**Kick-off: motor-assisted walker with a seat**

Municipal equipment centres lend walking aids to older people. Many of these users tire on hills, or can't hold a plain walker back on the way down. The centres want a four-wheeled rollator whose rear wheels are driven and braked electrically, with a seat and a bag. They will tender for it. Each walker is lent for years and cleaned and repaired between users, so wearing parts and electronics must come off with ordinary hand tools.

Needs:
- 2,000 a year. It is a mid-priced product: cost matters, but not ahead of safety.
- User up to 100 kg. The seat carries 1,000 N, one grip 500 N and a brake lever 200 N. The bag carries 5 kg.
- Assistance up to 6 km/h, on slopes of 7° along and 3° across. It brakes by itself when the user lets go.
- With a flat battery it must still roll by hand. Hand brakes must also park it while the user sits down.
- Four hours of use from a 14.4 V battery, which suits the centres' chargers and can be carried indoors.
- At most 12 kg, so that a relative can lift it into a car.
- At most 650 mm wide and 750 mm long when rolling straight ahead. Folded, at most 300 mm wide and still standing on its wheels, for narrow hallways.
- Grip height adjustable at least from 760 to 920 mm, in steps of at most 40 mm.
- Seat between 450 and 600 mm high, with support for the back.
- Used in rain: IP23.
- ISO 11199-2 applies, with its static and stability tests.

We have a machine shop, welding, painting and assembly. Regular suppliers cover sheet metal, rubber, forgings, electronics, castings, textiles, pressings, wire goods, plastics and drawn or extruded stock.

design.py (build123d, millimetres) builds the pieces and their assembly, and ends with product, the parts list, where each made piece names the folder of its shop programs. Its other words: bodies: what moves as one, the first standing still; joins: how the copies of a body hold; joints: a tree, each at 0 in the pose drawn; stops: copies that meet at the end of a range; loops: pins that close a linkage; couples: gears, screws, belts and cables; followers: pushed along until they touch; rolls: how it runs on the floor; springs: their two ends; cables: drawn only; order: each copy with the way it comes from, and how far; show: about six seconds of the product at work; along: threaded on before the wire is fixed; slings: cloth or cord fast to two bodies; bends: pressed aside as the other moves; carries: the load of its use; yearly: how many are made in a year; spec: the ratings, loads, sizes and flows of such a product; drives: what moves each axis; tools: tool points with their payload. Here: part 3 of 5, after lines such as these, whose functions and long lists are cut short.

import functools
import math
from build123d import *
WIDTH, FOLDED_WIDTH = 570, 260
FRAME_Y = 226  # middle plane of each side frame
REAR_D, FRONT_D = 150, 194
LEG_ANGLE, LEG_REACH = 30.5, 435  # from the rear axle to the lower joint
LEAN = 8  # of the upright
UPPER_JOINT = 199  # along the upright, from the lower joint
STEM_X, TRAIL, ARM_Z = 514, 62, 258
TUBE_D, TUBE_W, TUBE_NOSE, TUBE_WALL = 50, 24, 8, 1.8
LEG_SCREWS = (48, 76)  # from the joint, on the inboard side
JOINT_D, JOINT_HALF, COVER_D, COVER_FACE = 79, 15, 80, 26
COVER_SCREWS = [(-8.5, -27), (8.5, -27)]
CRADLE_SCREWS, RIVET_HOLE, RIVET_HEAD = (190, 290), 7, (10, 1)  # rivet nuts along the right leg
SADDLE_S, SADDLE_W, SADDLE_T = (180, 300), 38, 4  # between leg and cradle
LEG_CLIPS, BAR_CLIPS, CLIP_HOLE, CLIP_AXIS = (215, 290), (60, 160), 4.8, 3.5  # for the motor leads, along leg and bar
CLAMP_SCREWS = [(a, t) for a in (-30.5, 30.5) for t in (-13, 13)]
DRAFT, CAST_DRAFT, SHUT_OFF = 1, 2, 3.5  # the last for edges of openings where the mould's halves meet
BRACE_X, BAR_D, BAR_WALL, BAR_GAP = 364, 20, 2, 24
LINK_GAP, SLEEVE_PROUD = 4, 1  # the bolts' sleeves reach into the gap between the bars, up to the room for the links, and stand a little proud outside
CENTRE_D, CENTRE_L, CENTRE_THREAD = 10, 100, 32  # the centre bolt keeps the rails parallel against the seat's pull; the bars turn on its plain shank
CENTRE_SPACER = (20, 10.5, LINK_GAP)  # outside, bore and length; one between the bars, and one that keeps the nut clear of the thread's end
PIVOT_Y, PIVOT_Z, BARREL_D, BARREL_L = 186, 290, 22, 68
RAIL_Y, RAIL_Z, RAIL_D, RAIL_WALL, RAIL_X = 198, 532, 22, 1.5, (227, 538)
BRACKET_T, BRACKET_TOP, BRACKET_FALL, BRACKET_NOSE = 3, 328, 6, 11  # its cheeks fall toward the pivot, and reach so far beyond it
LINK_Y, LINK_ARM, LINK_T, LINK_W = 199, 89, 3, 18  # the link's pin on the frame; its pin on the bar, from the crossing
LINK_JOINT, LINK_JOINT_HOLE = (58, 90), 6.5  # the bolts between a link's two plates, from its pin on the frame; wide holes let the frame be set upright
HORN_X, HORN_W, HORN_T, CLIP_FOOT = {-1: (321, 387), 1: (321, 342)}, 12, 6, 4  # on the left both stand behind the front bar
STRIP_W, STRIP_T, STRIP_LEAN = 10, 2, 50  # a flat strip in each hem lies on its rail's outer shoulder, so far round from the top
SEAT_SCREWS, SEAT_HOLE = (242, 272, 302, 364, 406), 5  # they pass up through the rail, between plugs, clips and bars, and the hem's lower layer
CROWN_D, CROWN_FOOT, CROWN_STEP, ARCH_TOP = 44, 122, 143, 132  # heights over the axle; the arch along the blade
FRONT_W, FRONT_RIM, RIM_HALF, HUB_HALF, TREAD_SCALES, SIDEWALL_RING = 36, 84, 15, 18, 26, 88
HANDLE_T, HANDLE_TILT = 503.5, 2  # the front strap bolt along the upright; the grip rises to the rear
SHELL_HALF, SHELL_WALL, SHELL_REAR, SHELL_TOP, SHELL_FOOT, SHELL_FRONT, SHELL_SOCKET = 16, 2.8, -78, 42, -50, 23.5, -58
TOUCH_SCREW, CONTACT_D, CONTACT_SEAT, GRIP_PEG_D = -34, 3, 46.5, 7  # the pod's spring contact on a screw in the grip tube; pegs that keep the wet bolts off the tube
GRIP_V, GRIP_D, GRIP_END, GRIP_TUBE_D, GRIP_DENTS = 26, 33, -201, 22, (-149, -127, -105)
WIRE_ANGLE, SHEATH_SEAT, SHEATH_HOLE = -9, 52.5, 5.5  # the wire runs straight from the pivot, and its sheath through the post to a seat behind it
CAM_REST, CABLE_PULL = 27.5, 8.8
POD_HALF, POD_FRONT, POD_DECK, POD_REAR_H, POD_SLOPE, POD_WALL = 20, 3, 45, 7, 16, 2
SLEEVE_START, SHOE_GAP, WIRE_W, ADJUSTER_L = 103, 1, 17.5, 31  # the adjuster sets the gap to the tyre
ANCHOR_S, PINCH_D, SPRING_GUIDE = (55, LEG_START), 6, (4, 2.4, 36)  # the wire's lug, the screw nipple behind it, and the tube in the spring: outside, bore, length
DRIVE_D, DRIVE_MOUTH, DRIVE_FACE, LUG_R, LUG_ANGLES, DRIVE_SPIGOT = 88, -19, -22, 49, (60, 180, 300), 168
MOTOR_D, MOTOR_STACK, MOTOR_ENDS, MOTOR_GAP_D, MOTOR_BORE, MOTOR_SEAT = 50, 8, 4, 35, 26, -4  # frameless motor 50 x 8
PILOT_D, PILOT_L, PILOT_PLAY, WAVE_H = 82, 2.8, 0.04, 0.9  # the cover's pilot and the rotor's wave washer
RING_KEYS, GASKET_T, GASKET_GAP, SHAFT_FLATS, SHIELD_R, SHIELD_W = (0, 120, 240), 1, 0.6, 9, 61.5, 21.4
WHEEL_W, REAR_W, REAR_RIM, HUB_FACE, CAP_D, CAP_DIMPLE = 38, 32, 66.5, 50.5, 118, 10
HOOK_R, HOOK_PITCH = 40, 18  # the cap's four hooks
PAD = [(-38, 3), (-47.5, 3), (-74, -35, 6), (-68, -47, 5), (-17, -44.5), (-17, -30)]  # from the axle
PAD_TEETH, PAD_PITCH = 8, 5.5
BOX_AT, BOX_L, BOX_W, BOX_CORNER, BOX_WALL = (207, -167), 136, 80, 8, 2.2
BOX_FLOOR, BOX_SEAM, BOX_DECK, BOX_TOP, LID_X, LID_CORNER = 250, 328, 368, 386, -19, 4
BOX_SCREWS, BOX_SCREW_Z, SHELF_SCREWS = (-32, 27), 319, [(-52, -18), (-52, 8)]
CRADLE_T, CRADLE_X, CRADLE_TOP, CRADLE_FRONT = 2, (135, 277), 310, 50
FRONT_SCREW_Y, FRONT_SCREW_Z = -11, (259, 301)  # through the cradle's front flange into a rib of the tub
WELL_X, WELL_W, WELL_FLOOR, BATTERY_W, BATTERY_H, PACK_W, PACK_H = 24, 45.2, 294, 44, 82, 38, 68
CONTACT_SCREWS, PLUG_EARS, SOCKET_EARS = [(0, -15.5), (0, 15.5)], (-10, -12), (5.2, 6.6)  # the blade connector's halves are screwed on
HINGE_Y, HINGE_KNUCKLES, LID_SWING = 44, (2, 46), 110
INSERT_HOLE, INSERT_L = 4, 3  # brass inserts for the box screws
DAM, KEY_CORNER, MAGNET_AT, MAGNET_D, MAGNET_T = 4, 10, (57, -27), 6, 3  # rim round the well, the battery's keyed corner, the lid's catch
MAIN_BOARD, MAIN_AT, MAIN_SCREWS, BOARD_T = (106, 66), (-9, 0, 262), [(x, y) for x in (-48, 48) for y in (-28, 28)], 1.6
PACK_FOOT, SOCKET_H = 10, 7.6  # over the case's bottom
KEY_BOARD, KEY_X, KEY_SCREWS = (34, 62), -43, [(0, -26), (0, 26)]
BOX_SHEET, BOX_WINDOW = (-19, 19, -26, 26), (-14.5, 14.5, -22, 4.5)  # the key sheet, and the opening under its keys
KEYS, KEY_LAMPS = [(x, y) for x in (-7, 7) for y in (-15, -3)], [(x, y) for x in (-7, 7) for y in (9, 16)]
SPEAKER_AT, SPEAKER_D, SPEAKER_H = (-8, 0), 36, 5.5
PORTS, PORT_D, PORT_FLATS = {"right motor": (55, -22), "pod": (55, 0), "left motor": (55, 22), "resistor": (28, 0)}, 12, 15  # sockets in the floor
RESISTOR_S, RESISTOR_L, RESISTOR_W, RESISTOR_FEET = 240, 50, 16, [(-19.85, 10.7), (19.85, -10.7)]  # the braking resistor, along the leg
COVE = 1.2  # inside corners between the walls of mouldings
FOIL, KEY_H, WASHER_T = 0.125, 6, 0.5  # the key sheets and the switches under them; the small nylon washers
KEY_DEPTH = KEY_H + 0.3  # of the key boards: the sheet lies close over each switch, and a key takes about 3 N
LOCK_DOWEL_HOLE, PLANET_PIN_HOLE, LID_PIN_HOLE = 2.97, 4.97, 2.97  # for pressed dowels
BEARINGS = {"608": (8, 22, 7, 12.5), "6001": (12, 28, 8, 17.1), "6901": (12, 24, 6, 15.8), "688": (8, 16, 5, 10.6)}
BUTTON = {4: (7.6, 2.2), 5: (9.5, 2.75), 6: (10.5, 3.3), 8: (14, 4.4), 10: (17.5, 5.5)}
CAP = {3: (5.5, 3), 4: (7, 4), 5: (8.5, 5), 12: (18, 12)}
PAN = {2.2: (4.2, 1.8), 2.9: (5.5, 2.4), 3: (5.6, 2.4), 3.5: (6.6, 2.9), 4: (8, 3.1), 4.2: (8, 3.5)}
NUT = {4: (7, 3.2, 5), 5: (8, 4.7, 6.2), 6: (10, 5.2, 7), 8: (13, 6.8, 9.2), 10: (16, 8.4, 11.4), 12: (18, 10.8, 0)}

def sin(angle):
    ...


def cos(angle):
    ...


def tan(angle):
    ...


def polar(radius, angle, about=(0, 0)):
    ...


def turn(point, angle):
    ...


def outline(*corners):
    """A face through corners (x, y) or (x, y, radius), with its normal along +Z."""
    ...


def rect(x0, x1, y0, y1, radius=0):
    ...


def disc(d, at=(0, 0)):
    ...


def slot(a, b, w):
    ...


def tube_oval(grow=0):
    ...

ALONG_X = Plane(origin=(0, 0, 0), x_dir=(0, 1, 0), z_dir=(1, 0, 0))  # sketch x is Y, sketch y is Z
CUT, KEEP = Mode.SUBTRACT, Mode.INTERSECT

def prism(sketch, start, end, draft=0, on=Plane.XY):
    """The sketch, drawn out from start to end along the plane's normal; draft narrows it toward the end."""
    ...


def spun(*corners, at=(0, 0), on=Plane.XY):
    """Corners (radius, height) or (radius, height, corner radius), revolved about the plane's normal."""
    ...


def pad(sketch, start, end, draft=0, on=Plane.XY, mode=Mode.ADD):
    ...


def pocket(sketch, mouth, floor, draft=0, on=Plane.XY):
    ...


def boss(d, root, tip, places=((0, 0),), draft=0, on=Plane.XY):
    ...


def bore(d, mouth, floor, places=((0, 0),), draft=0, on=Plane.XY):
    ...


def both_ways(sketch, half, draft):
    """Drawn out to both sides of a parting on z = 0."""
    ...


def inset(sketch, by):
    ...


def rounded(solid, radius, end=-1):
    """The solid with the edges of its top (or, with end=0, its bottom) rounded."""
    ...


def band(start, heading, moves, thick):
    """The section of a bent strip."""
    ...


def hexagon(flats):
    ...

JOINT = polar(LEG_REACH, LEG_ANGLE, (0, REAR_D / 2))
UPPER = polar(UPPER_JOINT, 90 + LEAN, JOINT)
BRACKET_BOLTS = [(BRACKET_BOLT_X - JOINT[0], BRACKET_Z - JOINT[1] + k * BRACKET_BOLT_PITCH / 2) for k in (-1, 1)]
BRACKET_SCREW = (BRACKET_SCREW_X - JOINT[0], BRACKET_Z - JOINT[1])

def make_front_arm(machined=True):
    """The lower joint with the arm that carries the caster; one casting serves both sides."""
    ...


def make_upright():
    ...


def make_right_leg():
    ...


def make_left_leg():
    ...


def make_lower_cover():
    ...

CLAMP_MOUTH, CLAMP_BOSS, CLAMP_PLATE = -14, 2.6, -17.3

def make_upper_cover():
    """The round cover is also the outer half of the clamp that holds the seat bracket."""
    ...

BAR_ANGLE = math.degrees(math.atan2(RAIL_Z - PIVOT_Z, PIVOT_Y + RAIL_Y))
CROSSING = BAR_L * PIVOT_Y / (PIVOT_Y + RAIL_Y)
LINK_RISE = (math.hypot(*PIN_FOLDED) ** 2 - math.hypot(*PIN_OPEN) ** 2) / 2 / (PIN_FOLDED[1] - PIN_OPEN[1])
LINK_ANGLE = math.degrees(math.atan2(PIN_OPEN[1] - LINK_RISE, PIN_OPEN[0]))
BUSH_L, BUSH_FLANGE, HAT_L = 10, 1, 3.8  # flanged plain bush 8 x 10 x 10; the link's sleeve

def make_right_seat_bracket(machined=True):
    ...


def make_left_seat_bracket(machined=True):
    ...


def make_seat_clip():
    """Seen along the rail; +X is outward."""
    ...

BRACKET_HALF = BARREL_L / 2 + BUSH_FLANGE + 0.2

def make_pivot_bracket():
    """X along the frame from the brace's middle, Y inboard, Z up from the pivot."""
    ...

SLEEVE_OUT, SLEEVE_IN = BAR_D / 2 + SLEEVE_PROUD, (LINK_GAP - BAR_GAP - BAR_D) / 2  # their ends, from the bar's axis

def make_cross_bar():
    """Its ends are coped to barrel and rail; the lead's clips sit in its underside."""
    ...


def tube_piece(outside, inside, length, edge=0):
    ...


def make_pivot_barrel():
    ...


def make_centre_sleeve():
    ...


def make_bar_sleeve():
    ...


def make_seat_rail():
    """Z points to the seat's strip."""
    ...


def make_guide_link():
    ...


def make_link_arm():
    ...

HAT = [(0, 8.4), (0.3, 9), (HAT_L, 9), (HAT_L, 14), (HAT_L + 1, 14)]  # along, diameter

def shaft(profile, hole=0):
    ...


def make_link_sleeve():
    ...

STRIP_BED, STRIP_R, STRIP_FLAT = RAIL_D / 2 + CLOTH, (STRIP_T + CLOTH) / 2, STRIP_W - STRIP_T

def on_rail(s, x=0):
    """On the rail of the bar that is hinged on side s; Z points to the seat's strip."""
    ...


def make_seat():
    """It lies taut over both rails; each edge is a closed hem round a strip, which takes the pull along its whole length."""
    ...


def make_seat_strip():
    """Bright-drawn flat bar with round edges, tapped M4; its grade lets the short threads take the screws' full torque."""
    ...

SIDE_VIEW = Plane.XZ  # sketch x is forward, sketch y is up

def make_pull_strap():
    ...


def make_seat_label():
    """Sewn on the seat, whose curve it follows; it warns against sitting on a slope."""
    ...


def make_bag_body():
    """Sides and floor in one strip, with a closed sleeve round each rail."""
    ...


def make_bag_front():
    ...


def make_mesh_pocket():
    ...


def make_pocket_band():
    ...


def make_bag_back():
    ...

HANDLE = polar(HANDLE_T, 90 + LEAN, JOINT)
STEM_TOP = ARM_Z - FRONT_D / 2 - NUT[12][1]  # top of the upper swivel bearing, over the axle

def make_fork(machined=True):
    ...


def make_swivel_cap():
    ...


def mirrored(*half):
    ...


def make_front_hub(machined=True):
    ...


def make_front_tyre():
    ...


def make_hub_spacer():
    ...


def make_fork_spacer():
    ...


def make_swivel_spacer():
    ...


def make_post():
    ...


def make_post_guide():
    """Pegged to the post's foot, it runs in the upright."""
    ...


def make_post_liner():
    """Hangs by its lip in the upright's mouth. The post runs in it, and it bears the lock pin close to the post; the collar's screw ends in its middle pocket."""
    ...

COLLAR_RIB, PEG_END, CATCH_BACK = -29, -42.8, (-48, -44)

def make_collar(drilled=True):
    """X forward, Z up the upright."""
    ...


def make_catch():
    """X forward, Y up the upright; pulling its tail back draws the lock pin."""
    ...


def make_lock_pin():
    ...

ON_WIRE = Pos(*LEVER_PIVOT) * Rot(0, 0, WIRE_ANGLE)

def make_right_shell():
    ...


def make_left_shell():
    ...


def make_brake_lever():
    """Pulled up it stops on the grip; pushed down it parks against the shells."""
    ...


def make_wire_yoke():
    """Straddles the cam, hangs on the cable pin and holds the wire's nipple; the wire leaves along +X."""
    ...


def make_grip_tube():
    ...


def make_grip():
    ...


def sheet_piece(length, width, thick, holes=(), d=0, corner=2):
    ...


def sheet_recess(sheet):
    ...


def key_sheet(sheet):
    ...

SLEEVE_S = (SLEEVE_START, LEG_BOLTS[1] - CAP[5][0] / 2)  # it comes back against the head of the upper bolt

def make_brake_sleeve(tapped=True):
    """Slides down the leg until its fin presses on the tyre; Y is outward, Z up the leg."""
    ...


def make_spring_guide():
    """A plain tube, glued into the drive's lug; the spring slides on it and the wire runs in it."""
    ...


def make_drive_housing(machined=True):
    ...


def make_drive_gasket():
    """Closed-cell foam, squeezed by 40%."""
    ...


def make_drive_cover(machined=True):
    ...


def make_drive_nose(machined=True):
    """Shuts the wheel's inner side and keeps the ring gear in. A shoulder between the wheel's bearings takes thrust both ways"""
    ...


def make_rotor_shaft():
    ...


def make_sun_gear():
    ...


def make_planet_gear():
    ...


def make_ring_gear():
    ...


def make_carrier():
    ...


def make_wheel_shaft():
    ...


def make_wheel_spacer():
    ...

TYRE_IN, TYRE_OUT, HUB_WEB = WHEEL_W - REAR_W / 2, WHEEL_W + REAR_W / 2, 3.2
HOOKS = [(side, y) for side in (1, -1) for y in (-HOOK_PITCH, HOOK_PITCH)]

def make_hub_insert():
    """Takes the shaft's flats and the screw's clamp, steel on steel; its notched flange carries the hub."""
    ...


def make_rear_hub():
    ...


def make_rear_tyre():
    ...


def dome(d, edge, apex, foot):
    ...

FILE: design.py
def make_hub_cap():
    apex, catch = WIDTH / 2 - FRAME_Y, HUB_FACE - HUB_WEB - 0.05
    with BuildPart() as cap:
        add(dome(CAP_D, HUB_FACE + 2.4, apex, HUB_FACE))
        add(dome(CAP_D - 4, HUB_FACE + 0.9, apex - 1.9, HUB_FACE - 1), mode=CUT)
        bore(CAP_DIMPLE, apex, apex - 0.3, draft=45)
        for side, y in HOOKS:
            hook = [(HOOK_R - 1.5, apex - 4.3), (HOOK_R - 1.3, catch - 2.6), (HOOK_R - 0.5, catch - 2.6), (HOOK_R + 0.45, catch - 0.5), (HOOK_R + 0.45, catch), (HOOK_R - 0.05, catch),
                    (HOOK_R - 0.05, HUB_FACE), (HOOK_R + 0.5, HUB_FACE), (HOOK_R + 0.6, apex - 4.3)]
            add(prism(outline(*[(side * r, w) for r, w in hook]), -30, 30, on=SIDE_VIEW) & prism(rect(-60, 60, y - 4.1, y + 4.1), apex - 4, catch - 3, DRAFT))
    return cap.part


PAD_LUG = polar(LUG_R, 180 + LEG_ANGLE)


def make_tipping_pad():
    """Hugs the left drive and is keyed round its rear lug; Z is inboard."""
    with BuildPart() as foot:
        add(rounded(prism(outline(*PAD), -3, 16, 1.5), 1.5))
        hollow = (inset(outline(*PAD), 3) - disc(DRIVE_D + 6) - disc(17.5, PAD_LUG)).faces().sort_by(SortBy.AREA)[-1]
        add(rounded(prism(inset(inset(hollow, 1.6), -1.6), -3, 13, 1), COVE), mode=CUT)
        bore(DRIVE_D + 0.6, -4, 20, draft=-0.6)
        pocket(slot(polar(40, 180 + LEG_ANGLE), PAD_LUG, 10.9), 0, 20, -0.6)
        bore(3.8, 0, -3, [PAD_LUG])
        (x, y, _), (x1, y1) = PAD[3:5]
        sole = math.degrees(math.atan2(y1 - y, x1 - x))
        bore(4, -3, 16, [polar(1.6, sole - 90, polar(PAD_PITCH * (k + 1), sole, (x, y))) for k in range(PAD_TEETH)], -1.5)  # its sole is serrated
    return foot.part


# ================================================================ battery box; the origin lies on the floor under its middle
def box_plan(less=0, x0=-BOX_L / 2):
    return rect(x0 + less, BOX_L / 2 - less, less - BOX_W / 2, BOX_W / 2 - less, BOX_CORNER - less / 2)


def box_half(z):
    """Half its width at that height."""
    return BOX_W / 2 - (z - BOX_SEAM) * (tan(2) if z > BOX_SEAM else -tan(1))

TUB_INSIDE, TUB_RIM = BOX_FLOOR + BOX_WALL, BOX_SEAM - GASKET_GAP
MAIN_BOSSES = [(MAIN_AT[0] + x, MAIN_AT[1] + y) for x, y in MAIN_SCREWS]
KEY_BOSSES = [(KEY_X + x, y) for x, y in KEY_SCREWS]
FRONT_PAD = CRADLE_X[1] - CRADLE_T - BOX_AT[0]  # where the tub bears on the cradle's front flange
FRONT_SCREWS = [(FRONT_SCREW_Y, z) for z in FRONT_SCREW_Z]
TONGUE_FACE = box_half(BOX_SCREW_Z - 6) - BOX_WALL - 0.05


def make_box_tub():
    with BuildPart() as tub:
        add(rounded(prism(box_plan(), BOX_SEAM, BOX_FLOOR, 1), 3, 0))
        add(rounded(prism(box_plan(BOX_WALL), BOX_SEAM, TUB_INSIDE, 1), 1, 0), mode=CUT)
        pocket(box_plan(-1), BOX_SEAM, TUB_RIM)
        pad(rect(BOX_SCREWS[0] - 5, BOX_SCREWS[1] + 7, CRADLE_TOP, CRADLE_TOP + 2), BOX_W / 2 - 1.5, BOX_W / 2 + 3, on=SIDE_VIEW)  # rests on the cradle's edge
        bore(3.4, -50, 50, [(x, BOX_SCREW_Z) for x in BOX_SCREWS], on=SIDE_VIEW)
        # Bosses, the speaker's seat and grille, and the sockets' holes
        boss(6.4, TUB_INSIDE - 0.1, MAIN_AT[2], MAIN_BOSSES, DRAFT)
        bore(2.4, MAIN_AT[2], TUB_INSIDE, MAIN_BOSSES)
        boss(7, TUB_INSIDE - 0.1, MAIN_AT[2] - 2.5, SHELF_SCREWS, DRAFT)
        bore(2.8, BOX_FLOOR, MAIN_AT[2] - 2.5, SHELF_SCREWS)
        pad(rect(FRONT_PAD - 9.4, FRONT_PAD - 1.7, FRONT_SCREW_Y - 3.8, FRONT_SCREW_Y + 3.8), TUB_INSIDE - 0.1, FRONT_SCREW_Z[1] + 4, 0.55)
        pad(slot(*FRONT_SCREWS, 8), FRONT_PAD - 2, FRONT_PAD, 2, ALONG_X)
        pocket(slot((FRONT_SCREW_Y, FRONT_SCREW_Z[0] + 5.5), (FRONT_SCREW_Y, FRONT_SCREW_Z[1] - 5.5), 3), FRONT_PAD, FRONT_PAD - 7, DRAFT, ALONG_X)
        pocket(rect(FRONT_PAD - 7.4, FRONT_PAD - 3.8, FRONT_SCREW_Y - 1.7, FRONT_SCREW_Y + 1.7, 0.5), BOX_FLOOR, FRONT_SCREW_Z[0] - 3.4, DRAFT)
        bore(2.8, FRONT_PAD, FRONT_PAD - 8, FRONT_SCREWS, on=ALONG_X)  # blind, so the box stays tight
        boss(SPEAKER_D + 3.6, TUB_INSIDE - 0.1, TUB_INSIDE + 3, [SPEAKER_AT])
        bore(SPEAKER_D + 0.2, TUB_INSIDE + 3, TUB_INSIDE + 1, [SPEAKER_AT])
        bore(SPEAKER_D - 4.8, TUB_INSIDE + 3, TUB_INSIDE, [SPEAKER_AT])
        bore(3, BOX_FLOOR, TUB_INSIDE, [SPEAKER_AT, *[polar(r, 360 * k / n, SPEAKER_AT) for r, n in ((6, 6), (12, 12)) for k in range(n)]])
        for at in PORTS.values():  # a rim keeps each socket from turning
            pad(hexagon(PORT_FLATS + 3.4).moved(Pos(*at) * Rot(0, 0, 30)), TUB_INSIDE - 0.1, TUB_INSIDE + 2)
            pocket(hexagon(PORT_FLATS + 0.3).moved(Pos(*at) * Rot(0, 0, 30)), TUB_INSIDE + 2, TUB_INSIDE)
        bore(PORT_D + 0.2, BOX_FLOOR, TUB_INSIDE, PORTS.values())
    return tub.part


def make_box_gasket():
    """Closed-cell foam with an adhesive back, squeezed by 40% on the tub's rim."""
    with BuildPart() as gasket:
        pad(box_plan(0.1), 0, GASKET_T)
        pocket(box_plan(BOX_WALL - 0.1), 0, GASKET_T)
    return gasket.part


def box_crown(less=0):
    return rounded(prism(box_plan(less), BOX_SEAM, BOX_TOP - less, 2), 3 - less * 0.8)


def square(width, x=0, corner=4, keyed=True):
    """The battery's plan; one blunt corner lets it into the well one way only."""
    half = width / 2
    return outline((x - half, -half, corner + keyed * (KEY_CORNER - 4)), (x + half, -half, corner), (x + half, half, corner), (x - half, half, corner))


HINGE, KNUCKLE_W = (HINGE_Y, BOX_DECK), 5
WELL_TOP = WELL_W + 2 * (BOX_DECK - WELL_FLOOR) * tan(0.7)
HEEL = tuple(a + b for a, b in zip(HINGE, turn((box_half(BOX_DECK - 5) - HINGE_Y, -5), LID_SWING)))  # meets the box when the lid is open
LID_MAGNET = BOX_DECK + MAGNET_T + 0.3
CONTACT = (8, 22)  # window of the battery's blade connector
PLUG_BOSSES = [(WELL_X + x, y) for x, y in CONTACT_SCREWS]


def lid_room(back=0, down=0, corner=LID_CORNER):
    """Over the deck and ahead of the key panel, seen from the side."""
    return prism(outline((LID_X - back - 0.3, BOX_TOP + 1), (LID_X - back, BOX_DECK - down, corner), (90, BOX_DECK - down), (90, BOX_TOP + 1)), -60, 60, on=SIDE_VIEW)


def make_box_top(drilled=True):
    """The key panel, and beside it the deck with the battery's well."""
    with BuildPart() as top:
        add(box_crown() - lid_room())
        well = rounded(prism(square(WELL_TOP + 4, WELL_X, 6), BOX_DECK - 1, WELL_FLOOR - 2, 0.7), 2, 0)
        add(well)
        hollow = (box_crown(BOX_WALL) - lid_room(BOX_WALL, BOX_WALL, LID_CORNER + BOX_WALL) - well).solid()
        deck = hollow.faces().filter_by(Plane.XY).filter_by_position(Axis.Z, BOX_DECK - BOX_WALL - 0.1, BOX_DECK)[0]
        add(hollow.fillet(COVE, deck.edges().sort_by(Axis.X)[1:]), mode=CUT)
        pocket(sheet_recess(BOX_SHEET).moved(Pos(KEY_X, 0)), BOX_TOP, BOX_TOP - FOIL)
        pocket(rect(*BOX_WINDOW, 2).moved(Pos(KEY_X, 0)), BOX_TOP, BOX_TOP - 3)
        bore(3, BOX_TOP, BOX_TOP - 3, [(KEY_X + x, y) for x, y in KEY_LAMPS])
        boss(5, BOX_TOP - BOX_WALL + 0.1, BOX_TOP - KEY_DEPTH, KEY_BOSSES, DRAFT)
        bore(1.8, BOX_TOP - KEY_DEPTH, BOX_TOP - 0.7, KEY_BOSSES)
        pad(square(WELL_TOP + 3.8, WELL_X, 6), BOX_DECK, BOX_DECK + DAM, 2)
        pocket(square(WELL_TOP, WELL_X), BOX_DECK, BOX_DECK + DAM, -1)
        add(rounded(prism(square(WELL_TOP, WELL_X), BOX_DECK, WELL_FLOOR, 0.7), COVE, 0), mode=CUT)
        boss(MAGNET_D + 3, BOX_DECK, BOX_DECK + MAGNET_T, [MAGNET_AT], DRAFT)
        bore(MAGNET_D + 0.2, BOX_DECK + MAGNET_T, BOX_DECK, [MAGNET_AT], DRAFT)
        boss(6.6, WELL_FLOOR - 1.9, WELL_FLOOR + PLUG_EARS[0], PLUG_BOSSES, DRAFT)
        bore(2.4, WELL_FLOOR + PLUG_EARS[0], WELL_FLOOR - 1.5, PLUG_BOSSES)
        pocket(rect(WELL_X - CONTACT[0] / 2 - 0.1, WELL_X + CONTACT[0] / 2 + 0.1, -CONTACT[1] / 2 - 0.1, CONTACT[1] / 2 + 0.1), WELL_FLOOR, WELL_FLOOR - 2)
        for side in (1, -1):
            for x in BOX_SCREWS:
                roof, tip = (BOX_TOP if x < LID_X else BOX_DECK) - 1.8, BOX_SCREW_Z - 5
                tongue = [(TONGUE_FACE, tip), (TONGUE_FACE + 0.24, BOX_SEAM), (TONGUE_FACE + 1, BOX_SEAM), (box_half(roof) - 1.5, roof), (TONGUE_FACE - 3.9, roof), (TONGUE_FACE - 3.2, tip)]
                add(prism(outline(*[(side * y, z) for y, z in tongue]), -60, 60, on=ALONG_X) & prism(rect(x - 4.8, x + 4.8, -50, 50), roof + 1, tip - 1, 0.6))
        knuckle = outline((box_half(BOX_SEAM) - 1, BOX_SEAM), (HINGE_Y + 4.2, BOX_SEAM), (HINGE_Y + 3.5, BOX_DECK + 3.5, 3.3), (HINGE_Y - 3.5, BOX_DECK + 3.5, 3.3), (HINGE_Y - 3.7, BOX_DECK - 1), (box_half(BOX_DECK) - 1, BOX_DECK - 1))
        for x in HINGE_KNUCKLES:
            add(prism(knuckle, -60, 60, on=ALONG_X) & prism(rect(x - KNUCKLE_W / 2 - 0.1, x + KNUCKLE_W / 2 + 0.1, 0, 60), BOX_SEAM - 1, BOX_TOP, 0.55))
        if drilled:
            bore(LID_PIN_HOLE, HINGE_KNUCKLES[0] - 5, HINGE_KNUCKLES[1] + 5, [HINGE], on=ALONG_X)
            for side in (1, -1):
                bore(INSERT_HOLE, side * 50, side * 30, [(x, BOX_SCREW_Z) for x in BOX_SCREWS], on=SIDE_VIEW)
    return top.part


def make_box_lid(drilled=True):
    foot = BOX_DECK + 0.05
    with BuildPart() as lid:
        add(box_crown() & prism(rect(LID_X + 0.4, 90, -60, 60), foot, BOX_TOP + 1, 1))
        add(lid_room(-0.4, BOX_DECK - foot, LID_CORNER - 0.2), mode=KEEP)
        half = box_half(foot) - BOX_WALL
        hollow = outline(*mirrored((LID_X + 0.4 + BOX_WALL, -half, 2), ((BOX_L - BOX_W) / 2 + half, -half, 5.5)))
        add(rounded(prism(hollow, foot, BOX_TOP - BOX_WALL, 2), COVE), mode=CUT)
        boss(MAGNET_D + 3.2, BOX_TOP - BOX_WALL + 0.1, LID_MAGNET, [MAGNET_AT], DRAFT)
        bore(MAGNET_D + 0.2, LID_MAGNET, LID_MAGNET + MAGNET_T, [MAGNET_AT], DRAFT)
        bore(MAGNET_D - 1.2, LID_MAGNET, BOX_TOP - BOX_WALL, [MAGNET_AT], DRAFT)
        near = -box_half(BOX_TOP - 9)
        pad(outline((-9, near + 1), (-6, near - 3, 2), (15, near - 3, 2), (18, near + 1)), BOX_TOP - 10, BOX_TOP - 7.5)  # finger lip
        knuckle = outline((box_half(BOX_DECK) - 1, foot), (HINGE_Y - 3.5, foot), (HINGE_Y - 3.2, BOX_DECK - 3.4, 2), (HINGE_Y + 2, BOX_DECK - 3.6), HEEL, (HINGE_Y + 3, BOX_DECK + 4, 2), (box_half(BOX_DECK + 8) - 1, BOX_DECK + 8))
        for x in (HINGE_KNUCKLES[0] + KNUCKLE_W, HINGE_KNUCKLES[1] - KNUCKLE_W):
            add(prism(knuckle, -60, 60, on=ALONG_X) & both_ways(rect(x - KNUCKLE_W / 2 + 0.05, x + KNUCKLE_W / 2 - 0.05, 0, 60), 12, DRAFT).moved(Pos(0, 0, foot)))
        if drilled:
            bore(3.2, HINGE_KNUCKLES[0], HINGE_KNUCKLES[1], [HINGE], on=ALONG_X)
    return lid.part


def make_battery_case():
    top = BATTERY_H - 2
    with BuildPart() as case:
        add(rounded(prism(square(BATTERY_W + 2.6), top, 0, 0.7), 2, 0))
        add(rounded(prism(square(BATTERY_W - 1.4, corner=2.5), top, 2, 0.7), 1, 0), mode=CUT)
        pocket(rect(-CONTACT[0] / 2 - 0.1, CONTACT[0] / 2 + 0.1, -CONTACT[1] / 2 - 0.1, CONTACT[1] / 2 + 0.1), 0, 2)
        boss(5.2, 1.9, SOCKET_EARS[0], CONTACT_SCREWS, DRAFT)
        bore(1.8, SOCKET_EARS[0], 0, CONTACT_SCREWS)
        for x in (-14, 14):
            pad(rect(x - 0.8, x + 0.8, -8, 8), 1.9, PACK_FOOT, DRAFT)  # the pack stands on them, and its leads pass their ends
    return case.part


def make_battery_cap():
    with BuildPart() as cap:
        pad(square(BATTERY_W + 2.6), 0, 2)
        pad(square(BATTERY_W - 1.6, corner=2.4), 0, -1.5, 2)
        pocket(square(PACK_W + 1.4, corner=1.5), -1.5, 0)
        for x in (-14, 14):
            pad(rect(x - 0.7, x + 0.7, -8, 8), 0, PACK_FOOT + PACK_H + 2.1 - BATTERY_H, 2)
        pad(outline((-1.3, 1.9), (1.3, 1.9), (1.1, 7, 0.8), (-1.1, 7, 0.8)), -14, 14, on=ALONG_X)  # to pull it out by
        pad(outline((-30, -2), (30, -2), (30, 2), (14, 2), (12, 7.5), (-12, 7.5), (-14, 2), (-30, 2)), -30, 30, on=SIDE_VIEW, mode=KEEP)
    return cap.part


def make_main_board():
    return sheet_piece(*MAIN_BOARD, BOARD_T, MAIN_SCREWS, 3.2)


def make_key_board():
    return sheet_piece(*KEY_BOARD, BOARD_T, KEY_SCREWS, 2.4)


def make_box_key_sheet():
    return key_sheet(BOX_SHEET)


CRADLE_Y = TUBE_W / 2 + SADDLE_T - FRAME_Y  # its outer face, on the saddle
CRADLE_FLANGE, SHELF_L = 60, 38
CRADLE_BEND = 2 * CRADLE_T  # outside radius
on_leg = lambda s, across: polar(across, LEG_ANGLE + 90, polar(s, LEG_ANGLE, (0, REAR_D / 2)))
CRADLE_PLATE = [(CRADLE_X[0] + CRADLE_BEND, CRADLE_TOP), (CRADLE_X[0] + CRADLE_BEND, BOX_FLOOR + 2), (CRADLE_X[0] + CRADLE_BEND + 2, BOX_FLOOR + 2), (CRADLE_X[0] + CRADLE_BEND + 2, BOX_FLOOR - 1), (CRADLE_X[0], BOX_FLOOR - 1),
                (CRADLE_X[0], 192, 2), *[(*on_leg(s, -SADDLE_W / 2), 3) for s in (SADDLE_S[0] - 2, SADDLE_S[1] + 2)], (CRADLE_X[1] - CRADLE_BEND, BOX_FLOOR + 2), (CRADLE_X[1] - CRADLE_BEND, CRADLE_TOP)]
SHELF_Y = (CRADLE_Y + CRADLE_BEND + 6, CRADLE_Y + CRADLE_FLANGE)
SHELF_HOLES = [(BOX_AT[0] + x, BOX_AT[1] + y) for x, y in SHELF_SCREWS]
FRONT_HOLES = [(BOX_AT[1] + y, z) for y, z in FRONT_SCREWS]
RESISTOR_SCREWS = [(RESISTOR_S + along, -aside) for along, aside in RESISTOR_FEET]  # it faces inboard


def saddle_section():
    """Across the leg and outward; its groove lies on the rivet nuts' heads."""
    flank, half = -TUBE_W / 2, RIVET_HEAD[0] / 2 + 0.5
    return (rect(-SADDLE_W / 2, SADDLE_W / 2, flank - SADDLE_T, flank + 3.6, 0.5) - tube_oval() - rect(-half, half, flank - RIVET_HEAD[1], 0, 0.4)).faces()[0]


def make_saddle():
    """Beds on the leg's flank, so that the cradle can't rock; it also leads the resistor's heat into the leg."""
    with BuildPart() as saddle:
        pad(saddle_section(), *SADDLE_S, on=ALONG_X)
        bore(5.5, -20, 0, [(s, 0) for s in CRADLE_SCREWS])
        bore(3, -20, 0, RESISTOR_SCREWS)
    return saddle.part


def make_cradle():
    """A plate on the saddle, with a flange behind the box, a shelf under it and a flange before it; the box is screwed to both ends."""
    half, foot = CRADLE_T / 2, BOX_FLOOR + CRADLE_BEND - CRADLE_T
    with BuildPart() as cradle:
        pad(outline(*CRADLE_PLATE), -CRADLE_Y, -CRADLE_Y - CRADLE_T, on=SIDE_VIEW)
        pad(band((CRADLE_X[0] + CRADLE_BEND, CRADLE_Y + half), 180, [(-90, CRADLE_BEND - half), CRADLE_FLANGE - CRADLE_BEND], CRADLE_T), foot, CRADLE_TOP)
        pad(band((CRADLE_X[0] + half, foot), -90, [(90, CRADLE_BEND - half), SHELF_L - CRADLE_BEND], CRADLE_T), -SHELF_Y[0], -SHELF_Y[1], on=SIDE_VIEW)
        pad(band((CRADLE_X[1] - CRADLE_BEND, CRADLE_Y + half), 0, [(90, CRADLE_BEND - half), CRADLE_FRONT - CRADLE_BEND], CRADLE_T), foot, CRADLE_TOP)
        bore(4, CRADLE_X[1] - CRADLE_T, CRADLE_X[1], FRONT_HOLES, on=ALONG_X)
        bore(5.5, -CRADLE_Y, -CRADLE_Y - CRADLE_T, [on_leg(s, 0) for s in CRADLE_SCREWS], on=SIDE_VIEW)
        bore(3.4, -CRADLE_Y, -CRADLE_Y - CRADLE_T, [on_leg(*at) for at in RESISTOR_SCREWS], on=SIDE_VIEW)
        bore(4, BOX_FLOOR - CRADLE_T, BOX_FLOOR, SHELF_HOLES)
    return cradle.part


# ================================================================ springs and bought parts
# 73 N: 26 N on the lock pin, and 9 to 13 N at the catch's tail
CATCH_SPRING = {"wire": 1.4, "outer": 8.5, "active_coils": 6, "free_length": 20, "fitted_length": COLLAR_RIB - CATCH_BACK[1] + 1}
BRAKE_SPRING = {"wire": 0.8, "outer": 6.6, "active_coils": 20, "free_length": 61, "fitted_length": SLEEVE_START - ANCHOR_S[1]}


def coil(wire, outer, fitted_length, **_):
    return tube_piece(outer, outer - 2 * wire, fitted_length)


def make_catch_spring():
    return coil(**CATCH_SPRING)


def make_brake_spring():
    return coil(**BRAKE_SPRING)


def screw(head, d, length, point=0):
    """Head's corners from the rim up; the shank points to -z."""
    tip = [(d / 10, -length), (d / 2, point - length)] if point else [(d / 2 - min(0.6, d / 8), -length), (d / 2, min(0.6, d / 8) - length)]
    return spun((0, -length), *tip, (d / 2, 0), *head, (0, head[-1][1]))


def socket_screw(head, d, length, key):
    with BuildPart() as piece:
        add(screw(head, d, length))
        pocket(hexagon(key), head[-1][1], head[-1][1] * 0.45)
    return piece.part


def cap_screw(d, length):
    wide, high = CAP[d]
    return socket_screw([(wide / 2, 0), (wide / 2, high * 0.9), (wide * 0.44, high)], d, length, {3: 2.5, 4: 3, 5: 4, 12: 10}[d])


def button_screw(d, length):
    wide, high = BUTTON[d]
    return socket_screw([(wide / 2, 0), (wide / 2, high * 0.15), (wide * 0.44, high * 0.48), (wide * 0.34, high * 0.8), (wide * 0.23, high)], d, length, {4: 2.5, 5: 3, 6: 4, 8: 5, 10: 6}[d])


def pan_screw(d, length, tapping=True):
    wide, high = PAN[d]
    with BuildPart() as piece:
        add(screw([(wide / 2, 0), (wide / 2, high * 0.5), (wide * 0.44, high * 0.8), (wide * 0.32, high)], d, length, 0.8 * d * tapping))
        for angle in (0, 90):
            pocket(rect(-wide / 4, wide / 4, -d / 10, d / 10).moved(Rot(0, 0, angle)), high, high * 0.4)
    return piece.part


def sunk_screw(d, length):
    with BuildPart() as piece:
        add(spun((0, -length), (d * 0.4, -length), (d / 2, d / 10 - length), (d / 2, -0.62 * d), (1.12 * d, 0), (0, 0)))
        pocket(hexagon(d * 2 / 3), 0, -0.4 * d)
    return piece.part


def nut(d, locking=True):
    flats, high, tall = NUT[d]
    with BuildPart() as piece:
        pad(hexagon(flats), 0, high)
        add(spun((0, 0), (flats / 2, 0), (flats * 0.6, flats * 0.08), (flats * 0.6, high - flats * 0.08), (flats / 2, high), (0, high)), mode=KEEP)
        if locking:
            add(spun((0, high), (flats * 0.47, high), (flats * 0.4, tall), (0, tall)))
        bore(d, 0, max(high, tall))
    return piece.part


def dowel(d, length):
    return shaft([(0, d * 0.8), (d / 10, d), (length - d / 10, d), (length, d * 0.8)])


def inner_ring(name):
    inside, _, wide, shoulder = BEARINGS[name]
    return tube_piece(shoulder, inside, wide)


def outer_ring(name):
    _, outside, wide, shoulder = BEARINGS[name]
    with BuildPart() as ring:
        add(tube_piece(outside, shoulder + 0.1, wide))
        for face, floor in ((0, 0.3), (wide, wide - 0.3)):
            bore((outside + shoulder) / 2, face, floor)
    return ring.part


def flanged_bush():
    return shaft([(BUSH_FLANGE - BUSH_L, 9.1), (BUSH_FLANGE - BUSH_L + 0.8, 10), (0, 10), (0, 15), (BUSH_FLANGE, 15)], 8)


def rail_plug():
    inside = RAIL_D / 2 - RAIL_WALL
    return spun((inside - 1.2, -11), (inside - 0.5, -11), *[at for z in (-10, -7, -4) for at in ((inside - 0.2, z), (inside + 0.04, z + 1), (inside + 0.04, z + 1.8), (inside - 0.2, z + 2))], (inside - 0.2, 0), (12, 0), (12, 5, 3.5), (0, 5), (0, 2), (inside - 1.2, 2))


def motor_stator():
    with BuildPart() as stack:
        add(tube_piece(MOTOR_D, MOTOR_GAP_D, MOTOR_STACK))
        with PolarLocations(MOTOR_GAP_D / 2, 18):
            Box(2.4, 1.2, 3 * MOTOR_STACK, mode=CUT)
    return stack.part


def motor_windings():
    outer, inner = MOTOR_D / 2 - 1.6, MOTOR_GAP_D / 2 + 1.3
    with BuildPart() as coils:
        for face, way in ((0, -1), (MOTOR_STACK, 1)):
            end = face + way * MOTOR_ENDS
            add(spun((inner, face), (outer, face), (outer, end - way * 1.2), (outer - 1.2, end), (inner + 1.2, end), (inner, end - way * 1.2)))
            for k in range(18):
                pocket(rect(inner - 1, outer + 1, -0.4, 0.4).moved(Rot(0, 0, 20 * k)), end, face + way)
    return coils.part


def motor_rotor():
    outer = MOTOR_GAP_D / 2 - 0.6
    with BuildPart() as rotor:
        boss(2 * outer, -2, MOTOR_STACK + 2)
        bore(MOTOR_BORE, -2, MOTOR_STACK + 2)
        with PolarLocations(outer, 20):
            Box(4.3, 0.5, 3 * MOTOR_STACK, mode=CUT)
    return rotor.part


HALL_R = 21  # the pads of the motor's lead


def hall_board():
    top = MOTOR_STACK + MOTOR_ENDS
    with BuildPart() as board:
        pad((disc(2 * HALL_R + 4) - disc(MOTOR_GAP_D + 0.8)) & rect(0, 30, -30, 30), top, top + 1.2)
        for k in (-1, 0, 1):
            pad(rect(MOTOR_GAP_D / 2 + 0.15, MOTOR_GAP_D / 2 + 1.15, -1.4, 1.4).moved(Rot(0, 0, 12 * k)), MOTOR_STACK + 0.2, top + 1)
        for k in range(-2, 3):
            pad(rect(HALL_R - 0.6, HALL_R + 0.6, 1.4 * k - 0.6, 1.4 * k + 0.6), top + 1, top + 2.5)
    return board.part


def adjuster():
    """Screws in toward -z; the sheath seats in its head."""
    with BuildPart() as piece:
        add(shaft([(-10, 4), (-9.5, 5), (ADJUSTER_L - 13, 5), (ADJUSTER_L - 13, 7.2), (ADJUSTER_L, 7.2)]))
        pad(hexagon(8), ADJUSTER_L - 13, ADJUSTER_L - 2)
        bore(2.2, -10, ADJUSTER_L)
        bore(5.3, ADJUSTER_L, ADJUSTER_L - 9)
    return piece.part


def screw_nipple():
    """The wire passes through it along X, and its screw, on +Z, pinches it."""
    with BuildPart() as nipple:
        boss(PINCH_D, -5, 6)
        boss(4, 6, 7.5)
        pad(hexagon(5.5), 7.5, 10)
        bore(1.8, -PINCH_D, PINCH_D, on=ALONG_X)
    return nipple.part


def wave_washer():
    rise = (WAVE_H - 0.2) / 2
    edges = [Edge.make_spline([(*polar(d / 2, a), rise + rise * cos(3 * a)) for a in range(0, 360, 10)], periodic=True) for d in (12.8, 15.6)]
    with BuildPart() as washer:
        extrude(Face.make_surface_from_curves(*edges), amount=0.2, dir=(0, 0, 1))
    return washer.part


def rivet_nut():
    wide, high = RIVET_HEAD
    return spun((2.5, -12), (RIVET_HOLE / 2 - 0.4, -12), (RIVET_HOLE / 2, -11.6), (RIVET_HOLE / 2, 0), (wide / 2, 0), (wide / 2, high), (2.8, high), (2.8, -6.5), (2.5, -6.5))


TOUCH_HEAD, CONTACT_CUP = GRIP_V + GRIP_TUBE_D / 2 + PAN[2.9][1], CONTACT_SEAT + 3


def spring_contact():
    """Its plunger stands on the touch screw's head, pressed in by half of its stroke; its lead is soldered into the cup on top."""
    barrel = SHELL_TOP + 0.2
    return shaft([(TOUCH_HEAD, 1.8), (TOUCH_HEAD + 0.1, 2), (barrel, 2), (barrel, CONTACT_D), (CONTACT_SEAT, CONTACT_D), (CONTACT_SEAT, 4), (CONTACT_SEAT + 0.8, 4), (CONTACT_SEAT + 0.8, 1.8), (CONTACT_CUP, 1.8)])


PORT_THREAD, PORT_BACK, PORT_NUT, PLUG_DROP, PLUG_REACH = 13, 7, 3, 24, 26


def panel_socket():
    """Its sealed flange lies on z = 0, inside the box; its thread points to -z."""
    with BuildPart() as socket:
        add(shaft([(-PORT_THREAD, PORT_D - 1), (0.5 - PORT_THREAD, PORT_D), (0, PORT_D), (0, 10), (PORT_BACK, 10)]))
        pad(hexagon(PORT_FLATS), 0, 3)
        bore(8.4, -PORT_THREAD, -4)
    return socket.part


def socket_nut():
    with BuildPart() as piece:
        pad(hexagon(PORT_FLATS), 0, PORT_NUT)
        bore(PORT_D, 0, PORT_NUT)
    return piece.part


def angled_plug():
    """Drawn on its socket's origin; its ring screws on, and its lead leaves along +X."""
    with BuildPart() as plug:
        add(spun((0, -PLUG_DROP - 6), (6, -PLUG_DROP - 6, 4), (6, -17), (7.5, -17), (7.5, -6.5), (0, -6.5)))
        add(spun((0, 0), (5.4, 0), (5.4, 14), (3.6, PLUG_REACH), (0, PLUG_REACH), at=(0, -PLUG_DROP), on=ALONG_X))
        bore(PORT_D, -6.5, -PORT_THREAD)
        boss(8.2, -PORT_THREAD, -5)
    return plug.part


RESISTOR_FOOT = 2


def braking_resistor():
    """It lies on z = 0; its lead leaves along -X."""
    half = RESISTOR_W / 2
    with BuildPart() as resistor:
        pad(outline((-half, 0), (half, 0), (half, RESISTOR_W, 4), (-half, RESISTOR_W, 4)), -RESISTOR_L / 2, RESISTOR_L / 2, on=ALONG_X)
        for y in (-3, 0, 3):
            pocket(rect(-RESISTOR_L, RESISTOR_L, y - 0.6, y + 0.6), RESISTOR_W, RESISTOR_W - 1.5)
        for x, y in RESISTOR_FEET:
            pad(rect(x - 5.15, x + 5.15, 0, y * 1.35, 1), 0, RESISTOR_FOOT)
            bore(6.2, RESISTOR_FOOT, RESISTOR_W, [(x, y)])
        bore(3.2, 0, RESISTOR_FOOT, RESISTOR_FEET)
    return resistor.part


def lead_clip():
    """Its arrowhead is pushed into a hole, toward -z; the lead runs along X."""
    with BuildPart() as clip:
        boss(2 * CLIP_AXIS, -4, 4, [(0, CLIP_AXIS)], on=ALONG_X)
        pad(rect(-4, 4, -2, 2), 0, 1)
        pad(outline((-2.1, 0), (-2.1, -2.1), (-2.8, -2.1), (-0.8, -5.5), (0.8, -5.5), (2.8, -2.1), (2.1, -2.1), (2.1, 0)), -1, 1, on=SIDE_VIEW)
        bore(5, -4, 4, [(0, CLIP_AXIS)], on=ALONG_X)
        pocket(rect(-4, 4, -1.8, 1.8), CLIP_AXIS, 8)
    return clip.part


def speaker():
    return spun((0, -1.4), (13, -0.8), (15.6, -0.7), (15.6, 0), (SPEAKER_D / 2, 0), (SPEAKER_D / 2, -1.2), (15.3, -1.2), (14.8, -3.5), (8, -3.5), (8, -SPEAKER_H, 0.5), (0, -SPEAKER_H))


def battery_pack():
    """Four 18650 cells in their wrap."""
    with BuildPart() as pack:
        pad(square(PACK_W, corner=9, keyed=False), 0, PACK_H)
    return pack.part


BLADES = (-8, -4, 0, 8)  # the gap keys the battery


def blade_plug():
    with BuildPart() as plug:
        pad(rect(-CONTACT[0] / 2, CONTACT[0] / 2, -CONTACT[1] / 2, CONTACT[1] / 2), 0, PLUG_EARS[0])
        pad(slot(*CONTACT_SCREWS, CONTACT[0] + 1), *PLUG_EARS)
        bore(3.2, *PLUG_EARS, CONTACT_SCREWS)
        for y in BLADES:
            pad(outline((y - 0.4, 0), (y + 0.4, 0), (y + 0.4, 5), (y + 0.1, 6), (y - 0.1, 6), (y - 0.4, 5)), -2.5, 2.5, on=ALONG_X)
    return plug.part


def blade_socket():
    with BuildPart() as socket:
        pad(rect(-CONTACT[0] / 2, CONTACT[0] / 2, -CONTACT[1] / 2, CONTACT[1] / 2), 0, SOCKET_H)
        pad(slot(*CONTACT_SCREWS, CONTACT[0] + 1), *SOCKET_EARS)
        bore(2.4, *SOCKET_EARS, CONTACT_SCREWS)
        for y in BLADES:  # each slot has a funnel, wider than the battery's play in its well
            pocket(rect(-2.7, 2.7, y - 0.45, y + 0.45), 0, 6.5)
            pocket(rect(-3.4, 3.4, y - 1.15, y + 1.15), 0, 1.2, 30)
    return socket.part


PAIR = 4.7  # between the brake's sheath and the pod's lead


def cable_tie():
    """Drawn tight round the sheath on the origin and the lead beside it on +X."""
    with BuildPart() as tie:
        pad(slot((0, 0), (PAIR - 0.5, 0), 6.4), -1.8, 1.8)
        pad(rect(0, 4.5, 3, 6.5, 0.8), -3, 3)
        pocket(slot((0, 0), (PAIR - 0.5, 0), 4), -3, 3)
    return tie.part


def ring_terminal():
    with BuildPart() as tag:
        pad(disc(8) + rect(0, 9, -1.8, 1.8), 0, 0.8)
        boss(4, 8, 16, [(0, 2)], on=ALONG_X)
        bore(4.3, 0, 1)
    return tag.part


# ================================================================ where things stand; s is -1 on the right and 1 on the left
SIDES = (-1, 1)
OVER = Rot(180, 0, 0)
STAND_UP = Rot(-90, 0, 0)  # Z up the side view
FORWARD = Rot(0, 90, 0)  # Z along X


def side_view(s, at=(0, 0), angle=0):
    return Pos(0, s * FRAME_Y, 0) * SIDE_VIEW.location * Pos(*at) * Rot(0, 0, angle)


def across(s, at, out, way=1):
    """So far outward from the frame's plane, with Z outward (or inward, for way -1)."""
    return Pos(*at, -s * out) * Rot(0, 180 * (s * way > 0), 0)


def upright(s):
    return side_view(s, JOINT, LEAN)


def leg(s):
    """On the rear axle: X up the leg, Z outward."""
    return side_view(s, (0, REAR_D / 2), LEG_ANGLE) * Rot(180 * (s > 0), 0, 0)


def on_drive(s, out, at=(0, 0)):
    return leg(s) * Pos(*at, out)


def up_the_leg(s, along, out=WIRE_W):
    return leg(s) * ALONG_X.location * Pos(0, out, along)


def fork_at(s):
    return side_view(s, (STEM_X - TRAIL, FRONT_D / 2))


def stem(s, height):
    return Pos(STEM_X, s * FRAME_Y, FRONT_D / 2 + height)


def handle(s):
    return side_view(s, HANDLE, -HANDLE_TILT)


def on_wire(s, along=CAM_REST, z=0):
    """X along the brake wire, from the lever's pivot."""
    return handle(s) * ON_WIRE * Pos(along, 0, z)


def bar(s, along=0, out=0):
    """The bar that is hinged on side s: X up the bar, Z away from the other bar."""
    return Plane((BRACE_X - s * (BAR_D + BAR_GAP) / 2, s * PIVOT_Y, PIVOT_Z), (0, -s * cos(BAR_ANGLE), sin(BAR_ANGLE)), (-s, 0, 0)).location * Pos(along, 0, out)


def lead_clips():
    """Under the right leg, the left leg, the rear bar and the front bar; Z points away from the tube."""
    under_bars = [bar(s, along) * Rot(90, 0, 0) * Pos(0, 0, BAR_D / 2) for s, along in ((1, BAR_CLIPS[0]), (1, BAR_CLIPS[1]), (-1, BAR_CLIPS[0]))]
    return [*[on_drive(s, 0, (along, s * TUBE_D / 2)) * Rot(-90 * s, 0, 0) for s in SIDES for along in LEG_CLIPS], *under_bars]


def pivot(s, out, way=1):
    return Pos(BRACE_X + way * out, s * PIVOT_Y, PIVOT_Z) * Rot(0, 90 * way, 0)


def link(s, out=0, along=0):
    """X along the link from its pin on the frame, Z forward."""
    return Plane((BRACE_X + out, s * LINK_Y, PIVOT_Z + LINK_RISE), (0, -s * cos(LINK_ANGLE), sin(LINK_ANGLE)), (1, 0, 0)).location * Pos(along, 0, 0)


def box(x=0, y=0, z=0):
    return Pos(BOX_AT[0] + x, BOX_AT[1] + y, z)


def port(name):
    """X is the way that its plug's lead leaves."""
    return box(*PORTS[name], TUB_INSIDE) * Rot(0, 0, 180 * (name == "resistor"))


POD = handle(-1) * STAND_UP
ON_CRADLE = -TUBE_W / 2 - SADDLE_T - CRADLE_T

POD_SIDE = POD_HALF - (POD_DECK - GRIP_V) * tan(0.6) + 0.04
MOTOR = Pos(0, 0, MOTOR_SEAT) * OVER
BRACKET_OUT, HAT_OUT = BRACKET_HALF + BRACKET_T, HAT[-1][0]
BOARD_Z, PACK_Z = BOX_TOP - KEY_DEPTH - BOARD_T, WELL_FLOOR + PACK_FOOT
SWIVEL_BEARINGS = (CROWN_FOOT, STEM_TOP - BEARINGS["6001"][2])
FRONT_BEARINGS = (-HUB_HALF, HUB_HALF - BEARINGS["608"][2])

# The sheaths loop forward from the handles: x, outward, z. On the right the pod's lead is tied to the sheath.
SHEATHS = {-1: [(372, 3, 752), (430, 9, 743), (497, 13, 716), (558, 14, 671), (583, 14, 607), (570, 14, 534), (508, 15, 462), (418, 18, 392), (326, 20, 323), (258, 19, 254)],
           1: [(372, 0, 751), (446, 0, 736), (526, 0, 698), (583, 0, 644), (598, 0, 583), (577, 2, 521), (520, 8, 458), (418, 17, 388), (326, 20, 318), (258, 19, 252)]}
TIES = (0, 3, 6, 7, 8)
# The left motor's lead under each pivot of the brace
PIVOT_LOOPS = {1: [(310, 218, 218), (348, 204, 234), (364, 182, 254), (350, 162, 280)], -1: [(398, -156, 282), (390, -152, 260), (366, -120, 256), (346, -116, 256), (318, -136, 244)]}


def spot(place, x=0, y=0, z=0):
    return (place * Pos(x, y, z)).position


def heading(place, x=0, y=0, z=0):
    return (spot(place, x, y, z) - spot(place)).normalized()


def sheath_points(s):
    return [spot(on_wire(s, 2 * SHEATH_SEAT)), *[Vector(x, s * (FRAME_Y + out), z) for x, out, z in SHEATHS[s]], spot(up_the_leg(s, SLEEVE_S[1] + ADJUSTER_L))]


def tangent(points, k):
    return ((points[k + 1] - points[k]).normalized() + (points[k] - points[k - 1]).normalized()).normalized()


def on_sheath(k):
    """Z along the right sheath, X toward the lead beside it."""
    points = sheath_points(-1)
    along = tangent(points, k + 1)
    return Plane(points[k + 1], along.cross(Vector(0, 1, 0)), along).location


if __name__ == "__main__":
    front_arm, upright_tube, lower_cover, upper_cover, seat_clip = make_front_arm(), make_upright(), make_lower_cover(), make_upper_cover(), make_seat_clip()
    pivot_bracket, cross_bar, pivot_barrel, seat_rail, guide_link, link_arm, link_sleeve = make_pivot_bracket(), make_cross_bar(), make_pivot_barrel(), make_seat_rail(), make_guide_link(), make_link_arm(), make_link_sleeve()
    fork, swivel_cap, front_hub, front_tyre = make_fork(), make_swivel_cap(), make_front_hub(), make_front_tyre()
    hub_spacer, fork_spacer, swivel_spacer, centre_sleeve, bar_sleeve = make_hub_spacer(), make_fork_spacer(), make_swivel_spacer(), make_centre_sleeve(), make_bar_sleeve()
    post, post_guide, post_liner, collar, catch, lock_pin, catch_spring = make_post(), make_post_guide(), make_post_liner(), make_collar(), make_catch(), make_lock_pin(), make_catch_spring()
    right_shell, left_shell, brake_lever, wire_yoke, grip_tube, grip = make_right_shell(), make_left_shell(), make_brake_lever(), make_wire_yoke(), make_grip_tube(), make_grip()
    brake_sleeve, brake_spring, drive_housing, drive_gasket, drive_cover, drive_nose = make_brake_sleeve(), make_brake_spring(), make_drive_housing(), make_drive_gasket(), make_drive_cover(), make_drive_nose()
    rotor_shaft, sun_gear, planet_gear, ring_gear, carrier = make_rotor_shaft(), make_sun_gear(), make_planet_gear(), make_ring_gear(), make_carrier()
    wheel_shaft, wheel_spacer, hub_insert, rear_hub, rear_tyre, hub_cap, seat_strip = make_wheel_shaft(), make_wheel_spacer(), make_hub_insert(), make_rear_hub(), make_rear_tyre(), make_hub_cap(), make_seat_strip()
    cap_screw, button_screw, pan_screw, sunk_screw, nut, dowel, inner_ring, outer_ring, tube_piece = map(functools.cache, (cap_screw, button_screw, pan_screw, sunk_screw, nut, dowel, inner_ring, outer_ring, tube_piece))
    bush, plug, stator, windings, rotor, halls, cable_adjuster, tie = flanged_bush(), rail_plug(), motor_stator(), motor_windings(), motor_rotor(), hall_board(), adjuster(), cable_tie()
    pinch, spring_guide, wave, rivet, socket, lead_plug = screw_nipple(), make_spring_guide(), wave_washer(), rivet_nut(), panel_socket().moved(Rot(0, 0, 30)), angled_plug()
    lock_nut, clip, insert, magnet = socket_nut(), lead_clip(), shaft([(-INSERT_L, INSERT_HOLE), (0, INSERT_HOLE)], 3), shaft([(0, MAGNET_D), (MAGNET_T, MAGNET_D)])

    assembly = Compound(children=[
        *[side_view(s, JOINT) * front_arm for s in SIDES],  # Front arm
        *[upright(s) * upright_tube for s in SIDES],  # Upright
        leg(-1) * make_right_leg(),  # Right leg-1
        leg(1) * make_left_leg(),  # Left leg-1
        *[on_drive(s, -TUBE_W / 2, (LEG_REACH - d, 0)) * OVER * button_screw(5, 16) for s in SIDES for d in LEG_SCREWS],  # Leg screw
        *[upright(s) * across(s, (0, 0), 0) * lower_cover for s in SIDES],  # Lower cover
        *[upright(s) * across(s, at, -1.75, -1) * pan_screw(2.9, 13) for s in SIDES for at in COVER_SCREWS],  # Cover screw
        *[Pos(BRACE_X, s * FRAME_Y, PIVOT_Z) * Rot(0, 0, 180 * (s > 0)) * pivot_bracket for s in SIDES],  # Pivot bracket
        *[side_view(s, JOINT) * across(s, at, JOINT_HALF) * button_screw(5, 40) for s in SIDES for at in BRACKET_BOLTS],  # Bracket bolt
        *[side_view(s, JOINT) * across(s, at, -JOINT_HALF - BRACKET_T, -1) * nut(5) for s in SIDES for at in BRACKET_BOLTS],  # Bracket nut
        *[side_view(s, JOINT) * across(s, BRACKET_SCREW, -JOINT_HALF - BRACKET_T, -1) * button_screw(5, 16) for s in SIDES],  # Bracket screw
        *[upright(s) * across(s, (0, UPPER_JOINT), 0) * upper_cover for s in SIDES],  # Upper cover
        side_view(-1, UPPER) * make_right_seat_bracket(),  # Right seat bracket-1
        side_view(1, UPPER) * make_left_seat_bracket(),  # Left seat bracket-1
        *[side_view(s, UPPER, LEAN) * across(s, at, CLAMP_PLATE, -1) * pan_screw(4.2, 38) for s in SIDES for at in CLAMP_SCREWS],  # Clamp screw
        *[Plane((x, s * RAIL_Y, RAIL_Z), (0, s, 0), (s, 0, 0)).location * seat_clip for s in SIDES for x in HORN_X[s]],  # Seat clip
        *[Pos(x, s * RAIL_Y, RAIL_Z - RAIL_D / 2 - CLIP_FOOT + 3.76) * sunk_screw(3, 10) for s in SIDES for x in HORN_X[s]],  # Clip screw

        *[bar(s) * cross_bar for s in SIDES],  # Cross bar
        *[bar(s, CROSSING, SLEEVE_IN) * centre_sleeve for s in SIDES],  # Centre sleeve
        *[bar(s, CROSSING + LINK_ARM, SLEEVE_IN) * bar_sleeve for s in SIDES],  # Bar sleeve
        *[pivot(s, -BARREL_L / 2) * pivot_barrel for s in SIDES],  # Pivot barrel
        *[pivot(s, BARREL_L / 2, way) * bush for s in SIDES for way in (1, -1)],  # Pivot bush
        *[pivot(s, BRACKET_OUT) * button_screw(8, 90) for s in SIDES],  # Pivot bolt
        *[pivot(s, BRACKET_OUT, -1) * nut(8) for s in SIDES],  # Pivot nut
        *[on_rail(s) * seat_rail for s in SIDES],  # Seat rail
        *[Pos(x, -s * RAIL_Y, RAIL_Z) * Rot(0, angle, 0) * plug for s in SIDES for x, angle in zip(RAIL_X, (-90, 90))],  # Rail plug
        bar(-1, CROSSING, SLEEVE_OUT) * button_screw(CENTRE_D, CENTRE_L),  # Centre bolt-1
        bar(-1, CROSSING, SLEEVE_IN - LINK_GAP) * tube_piece(*CENTRE_SPACER),  # Centre spacer-1
        bar(1, CROSSING, SLEEVE_OUT) * tube_piece(*CENTRE_SPACER),  # Centre washer-1
        bar(1, CROSSING, SLEEVE_OUT + CENTRE_SPACER[2]) * nut(CENTRE_D),  # Centre nut-1
        *[link(s, -LINK_T / 2) * guide_link for s in SIDES],  # Guide link
        *[link(s, -1.5 * LINK_T) * link_arm for s in SIDES],  # Link arm
        *[link(s, LINK_T / 2, along) * tube_piece(10, 5.3, 1) for s in SIDES for along in LINK_JOINT],  # Link joint washer
        *[link(s, LINK_T / 2 + 1, along) * button_screw(5, 16) for s in SIDES for along in LINK_JOINT],  # Link joint bolt
        *[link(s, -1.5 * LINK_T, along) * OVER * nut(5) for s in SIDES for along in LINK_JOINT],  # Link joint nut
        *[place * link_sleeve for s in SIDES for place in (link(s, -LINK_T - LINK_GAP / 2), bar(-s, CROSSING + LINK_ARM, SLEEVE_IN) * OVER)],  # Link sleeve
        *[link(s, HAT_OUT - LINK_T - LINK_GAP / 2) * button_screw(6, 12) for s in SIDES],  # Link screw
        *[bar(-s, CROSSING + LINK_ARM, SLEEVE_OUT) * button_screw(6, 45) for s in SIDES],  # Link bolt
        *[bar(-s, CROSSING + LINK_ARM, SLEEVE_IN - HAT_OUT) * OVER * nut(6) for s in SIDES],  # Link nut
        Pos(0, 0, 0) * make_seat(),  # Seat-1
        Pos(0, 0, 0) * make_pull_strap(),  # Pull strap-1
        Pos(0, 0, 0) * make_seat_label(),  # Seat label-1
        *[on_rail(s) * Pos(0, 0, STRIP_BED + STRIP_T / 2) * seat_strip for s in SIDES],  # Seat strip
        *[on_rail(s, x) * Pos(0, 0, -RAIL_D / 2) * OVER * button_screw(4, 25) for s in SIDES for x in SEAT_SCREWS],  # Seat screw
        Pos(0, 0, 0) * make_bag_body(),  # Bag body-1
        Pos(0, 0, 0) * make_bag_back(),  # Bag back-1
        Pos(0, 0, 0) * make_bag_front(),  # Bag front-1
        Pos(0, 0, 0) * make_mesh_pocket(),  # Mesh pocket-1
        Pos(0, 0, 0) * make_pocket_band(),  # Pocket band-1

        *[fork_at(s) * fork for s in SIDES],  # Fork
        *[stem(s, 0) * swivel_cap for s in SIDES],  # Swivel cap
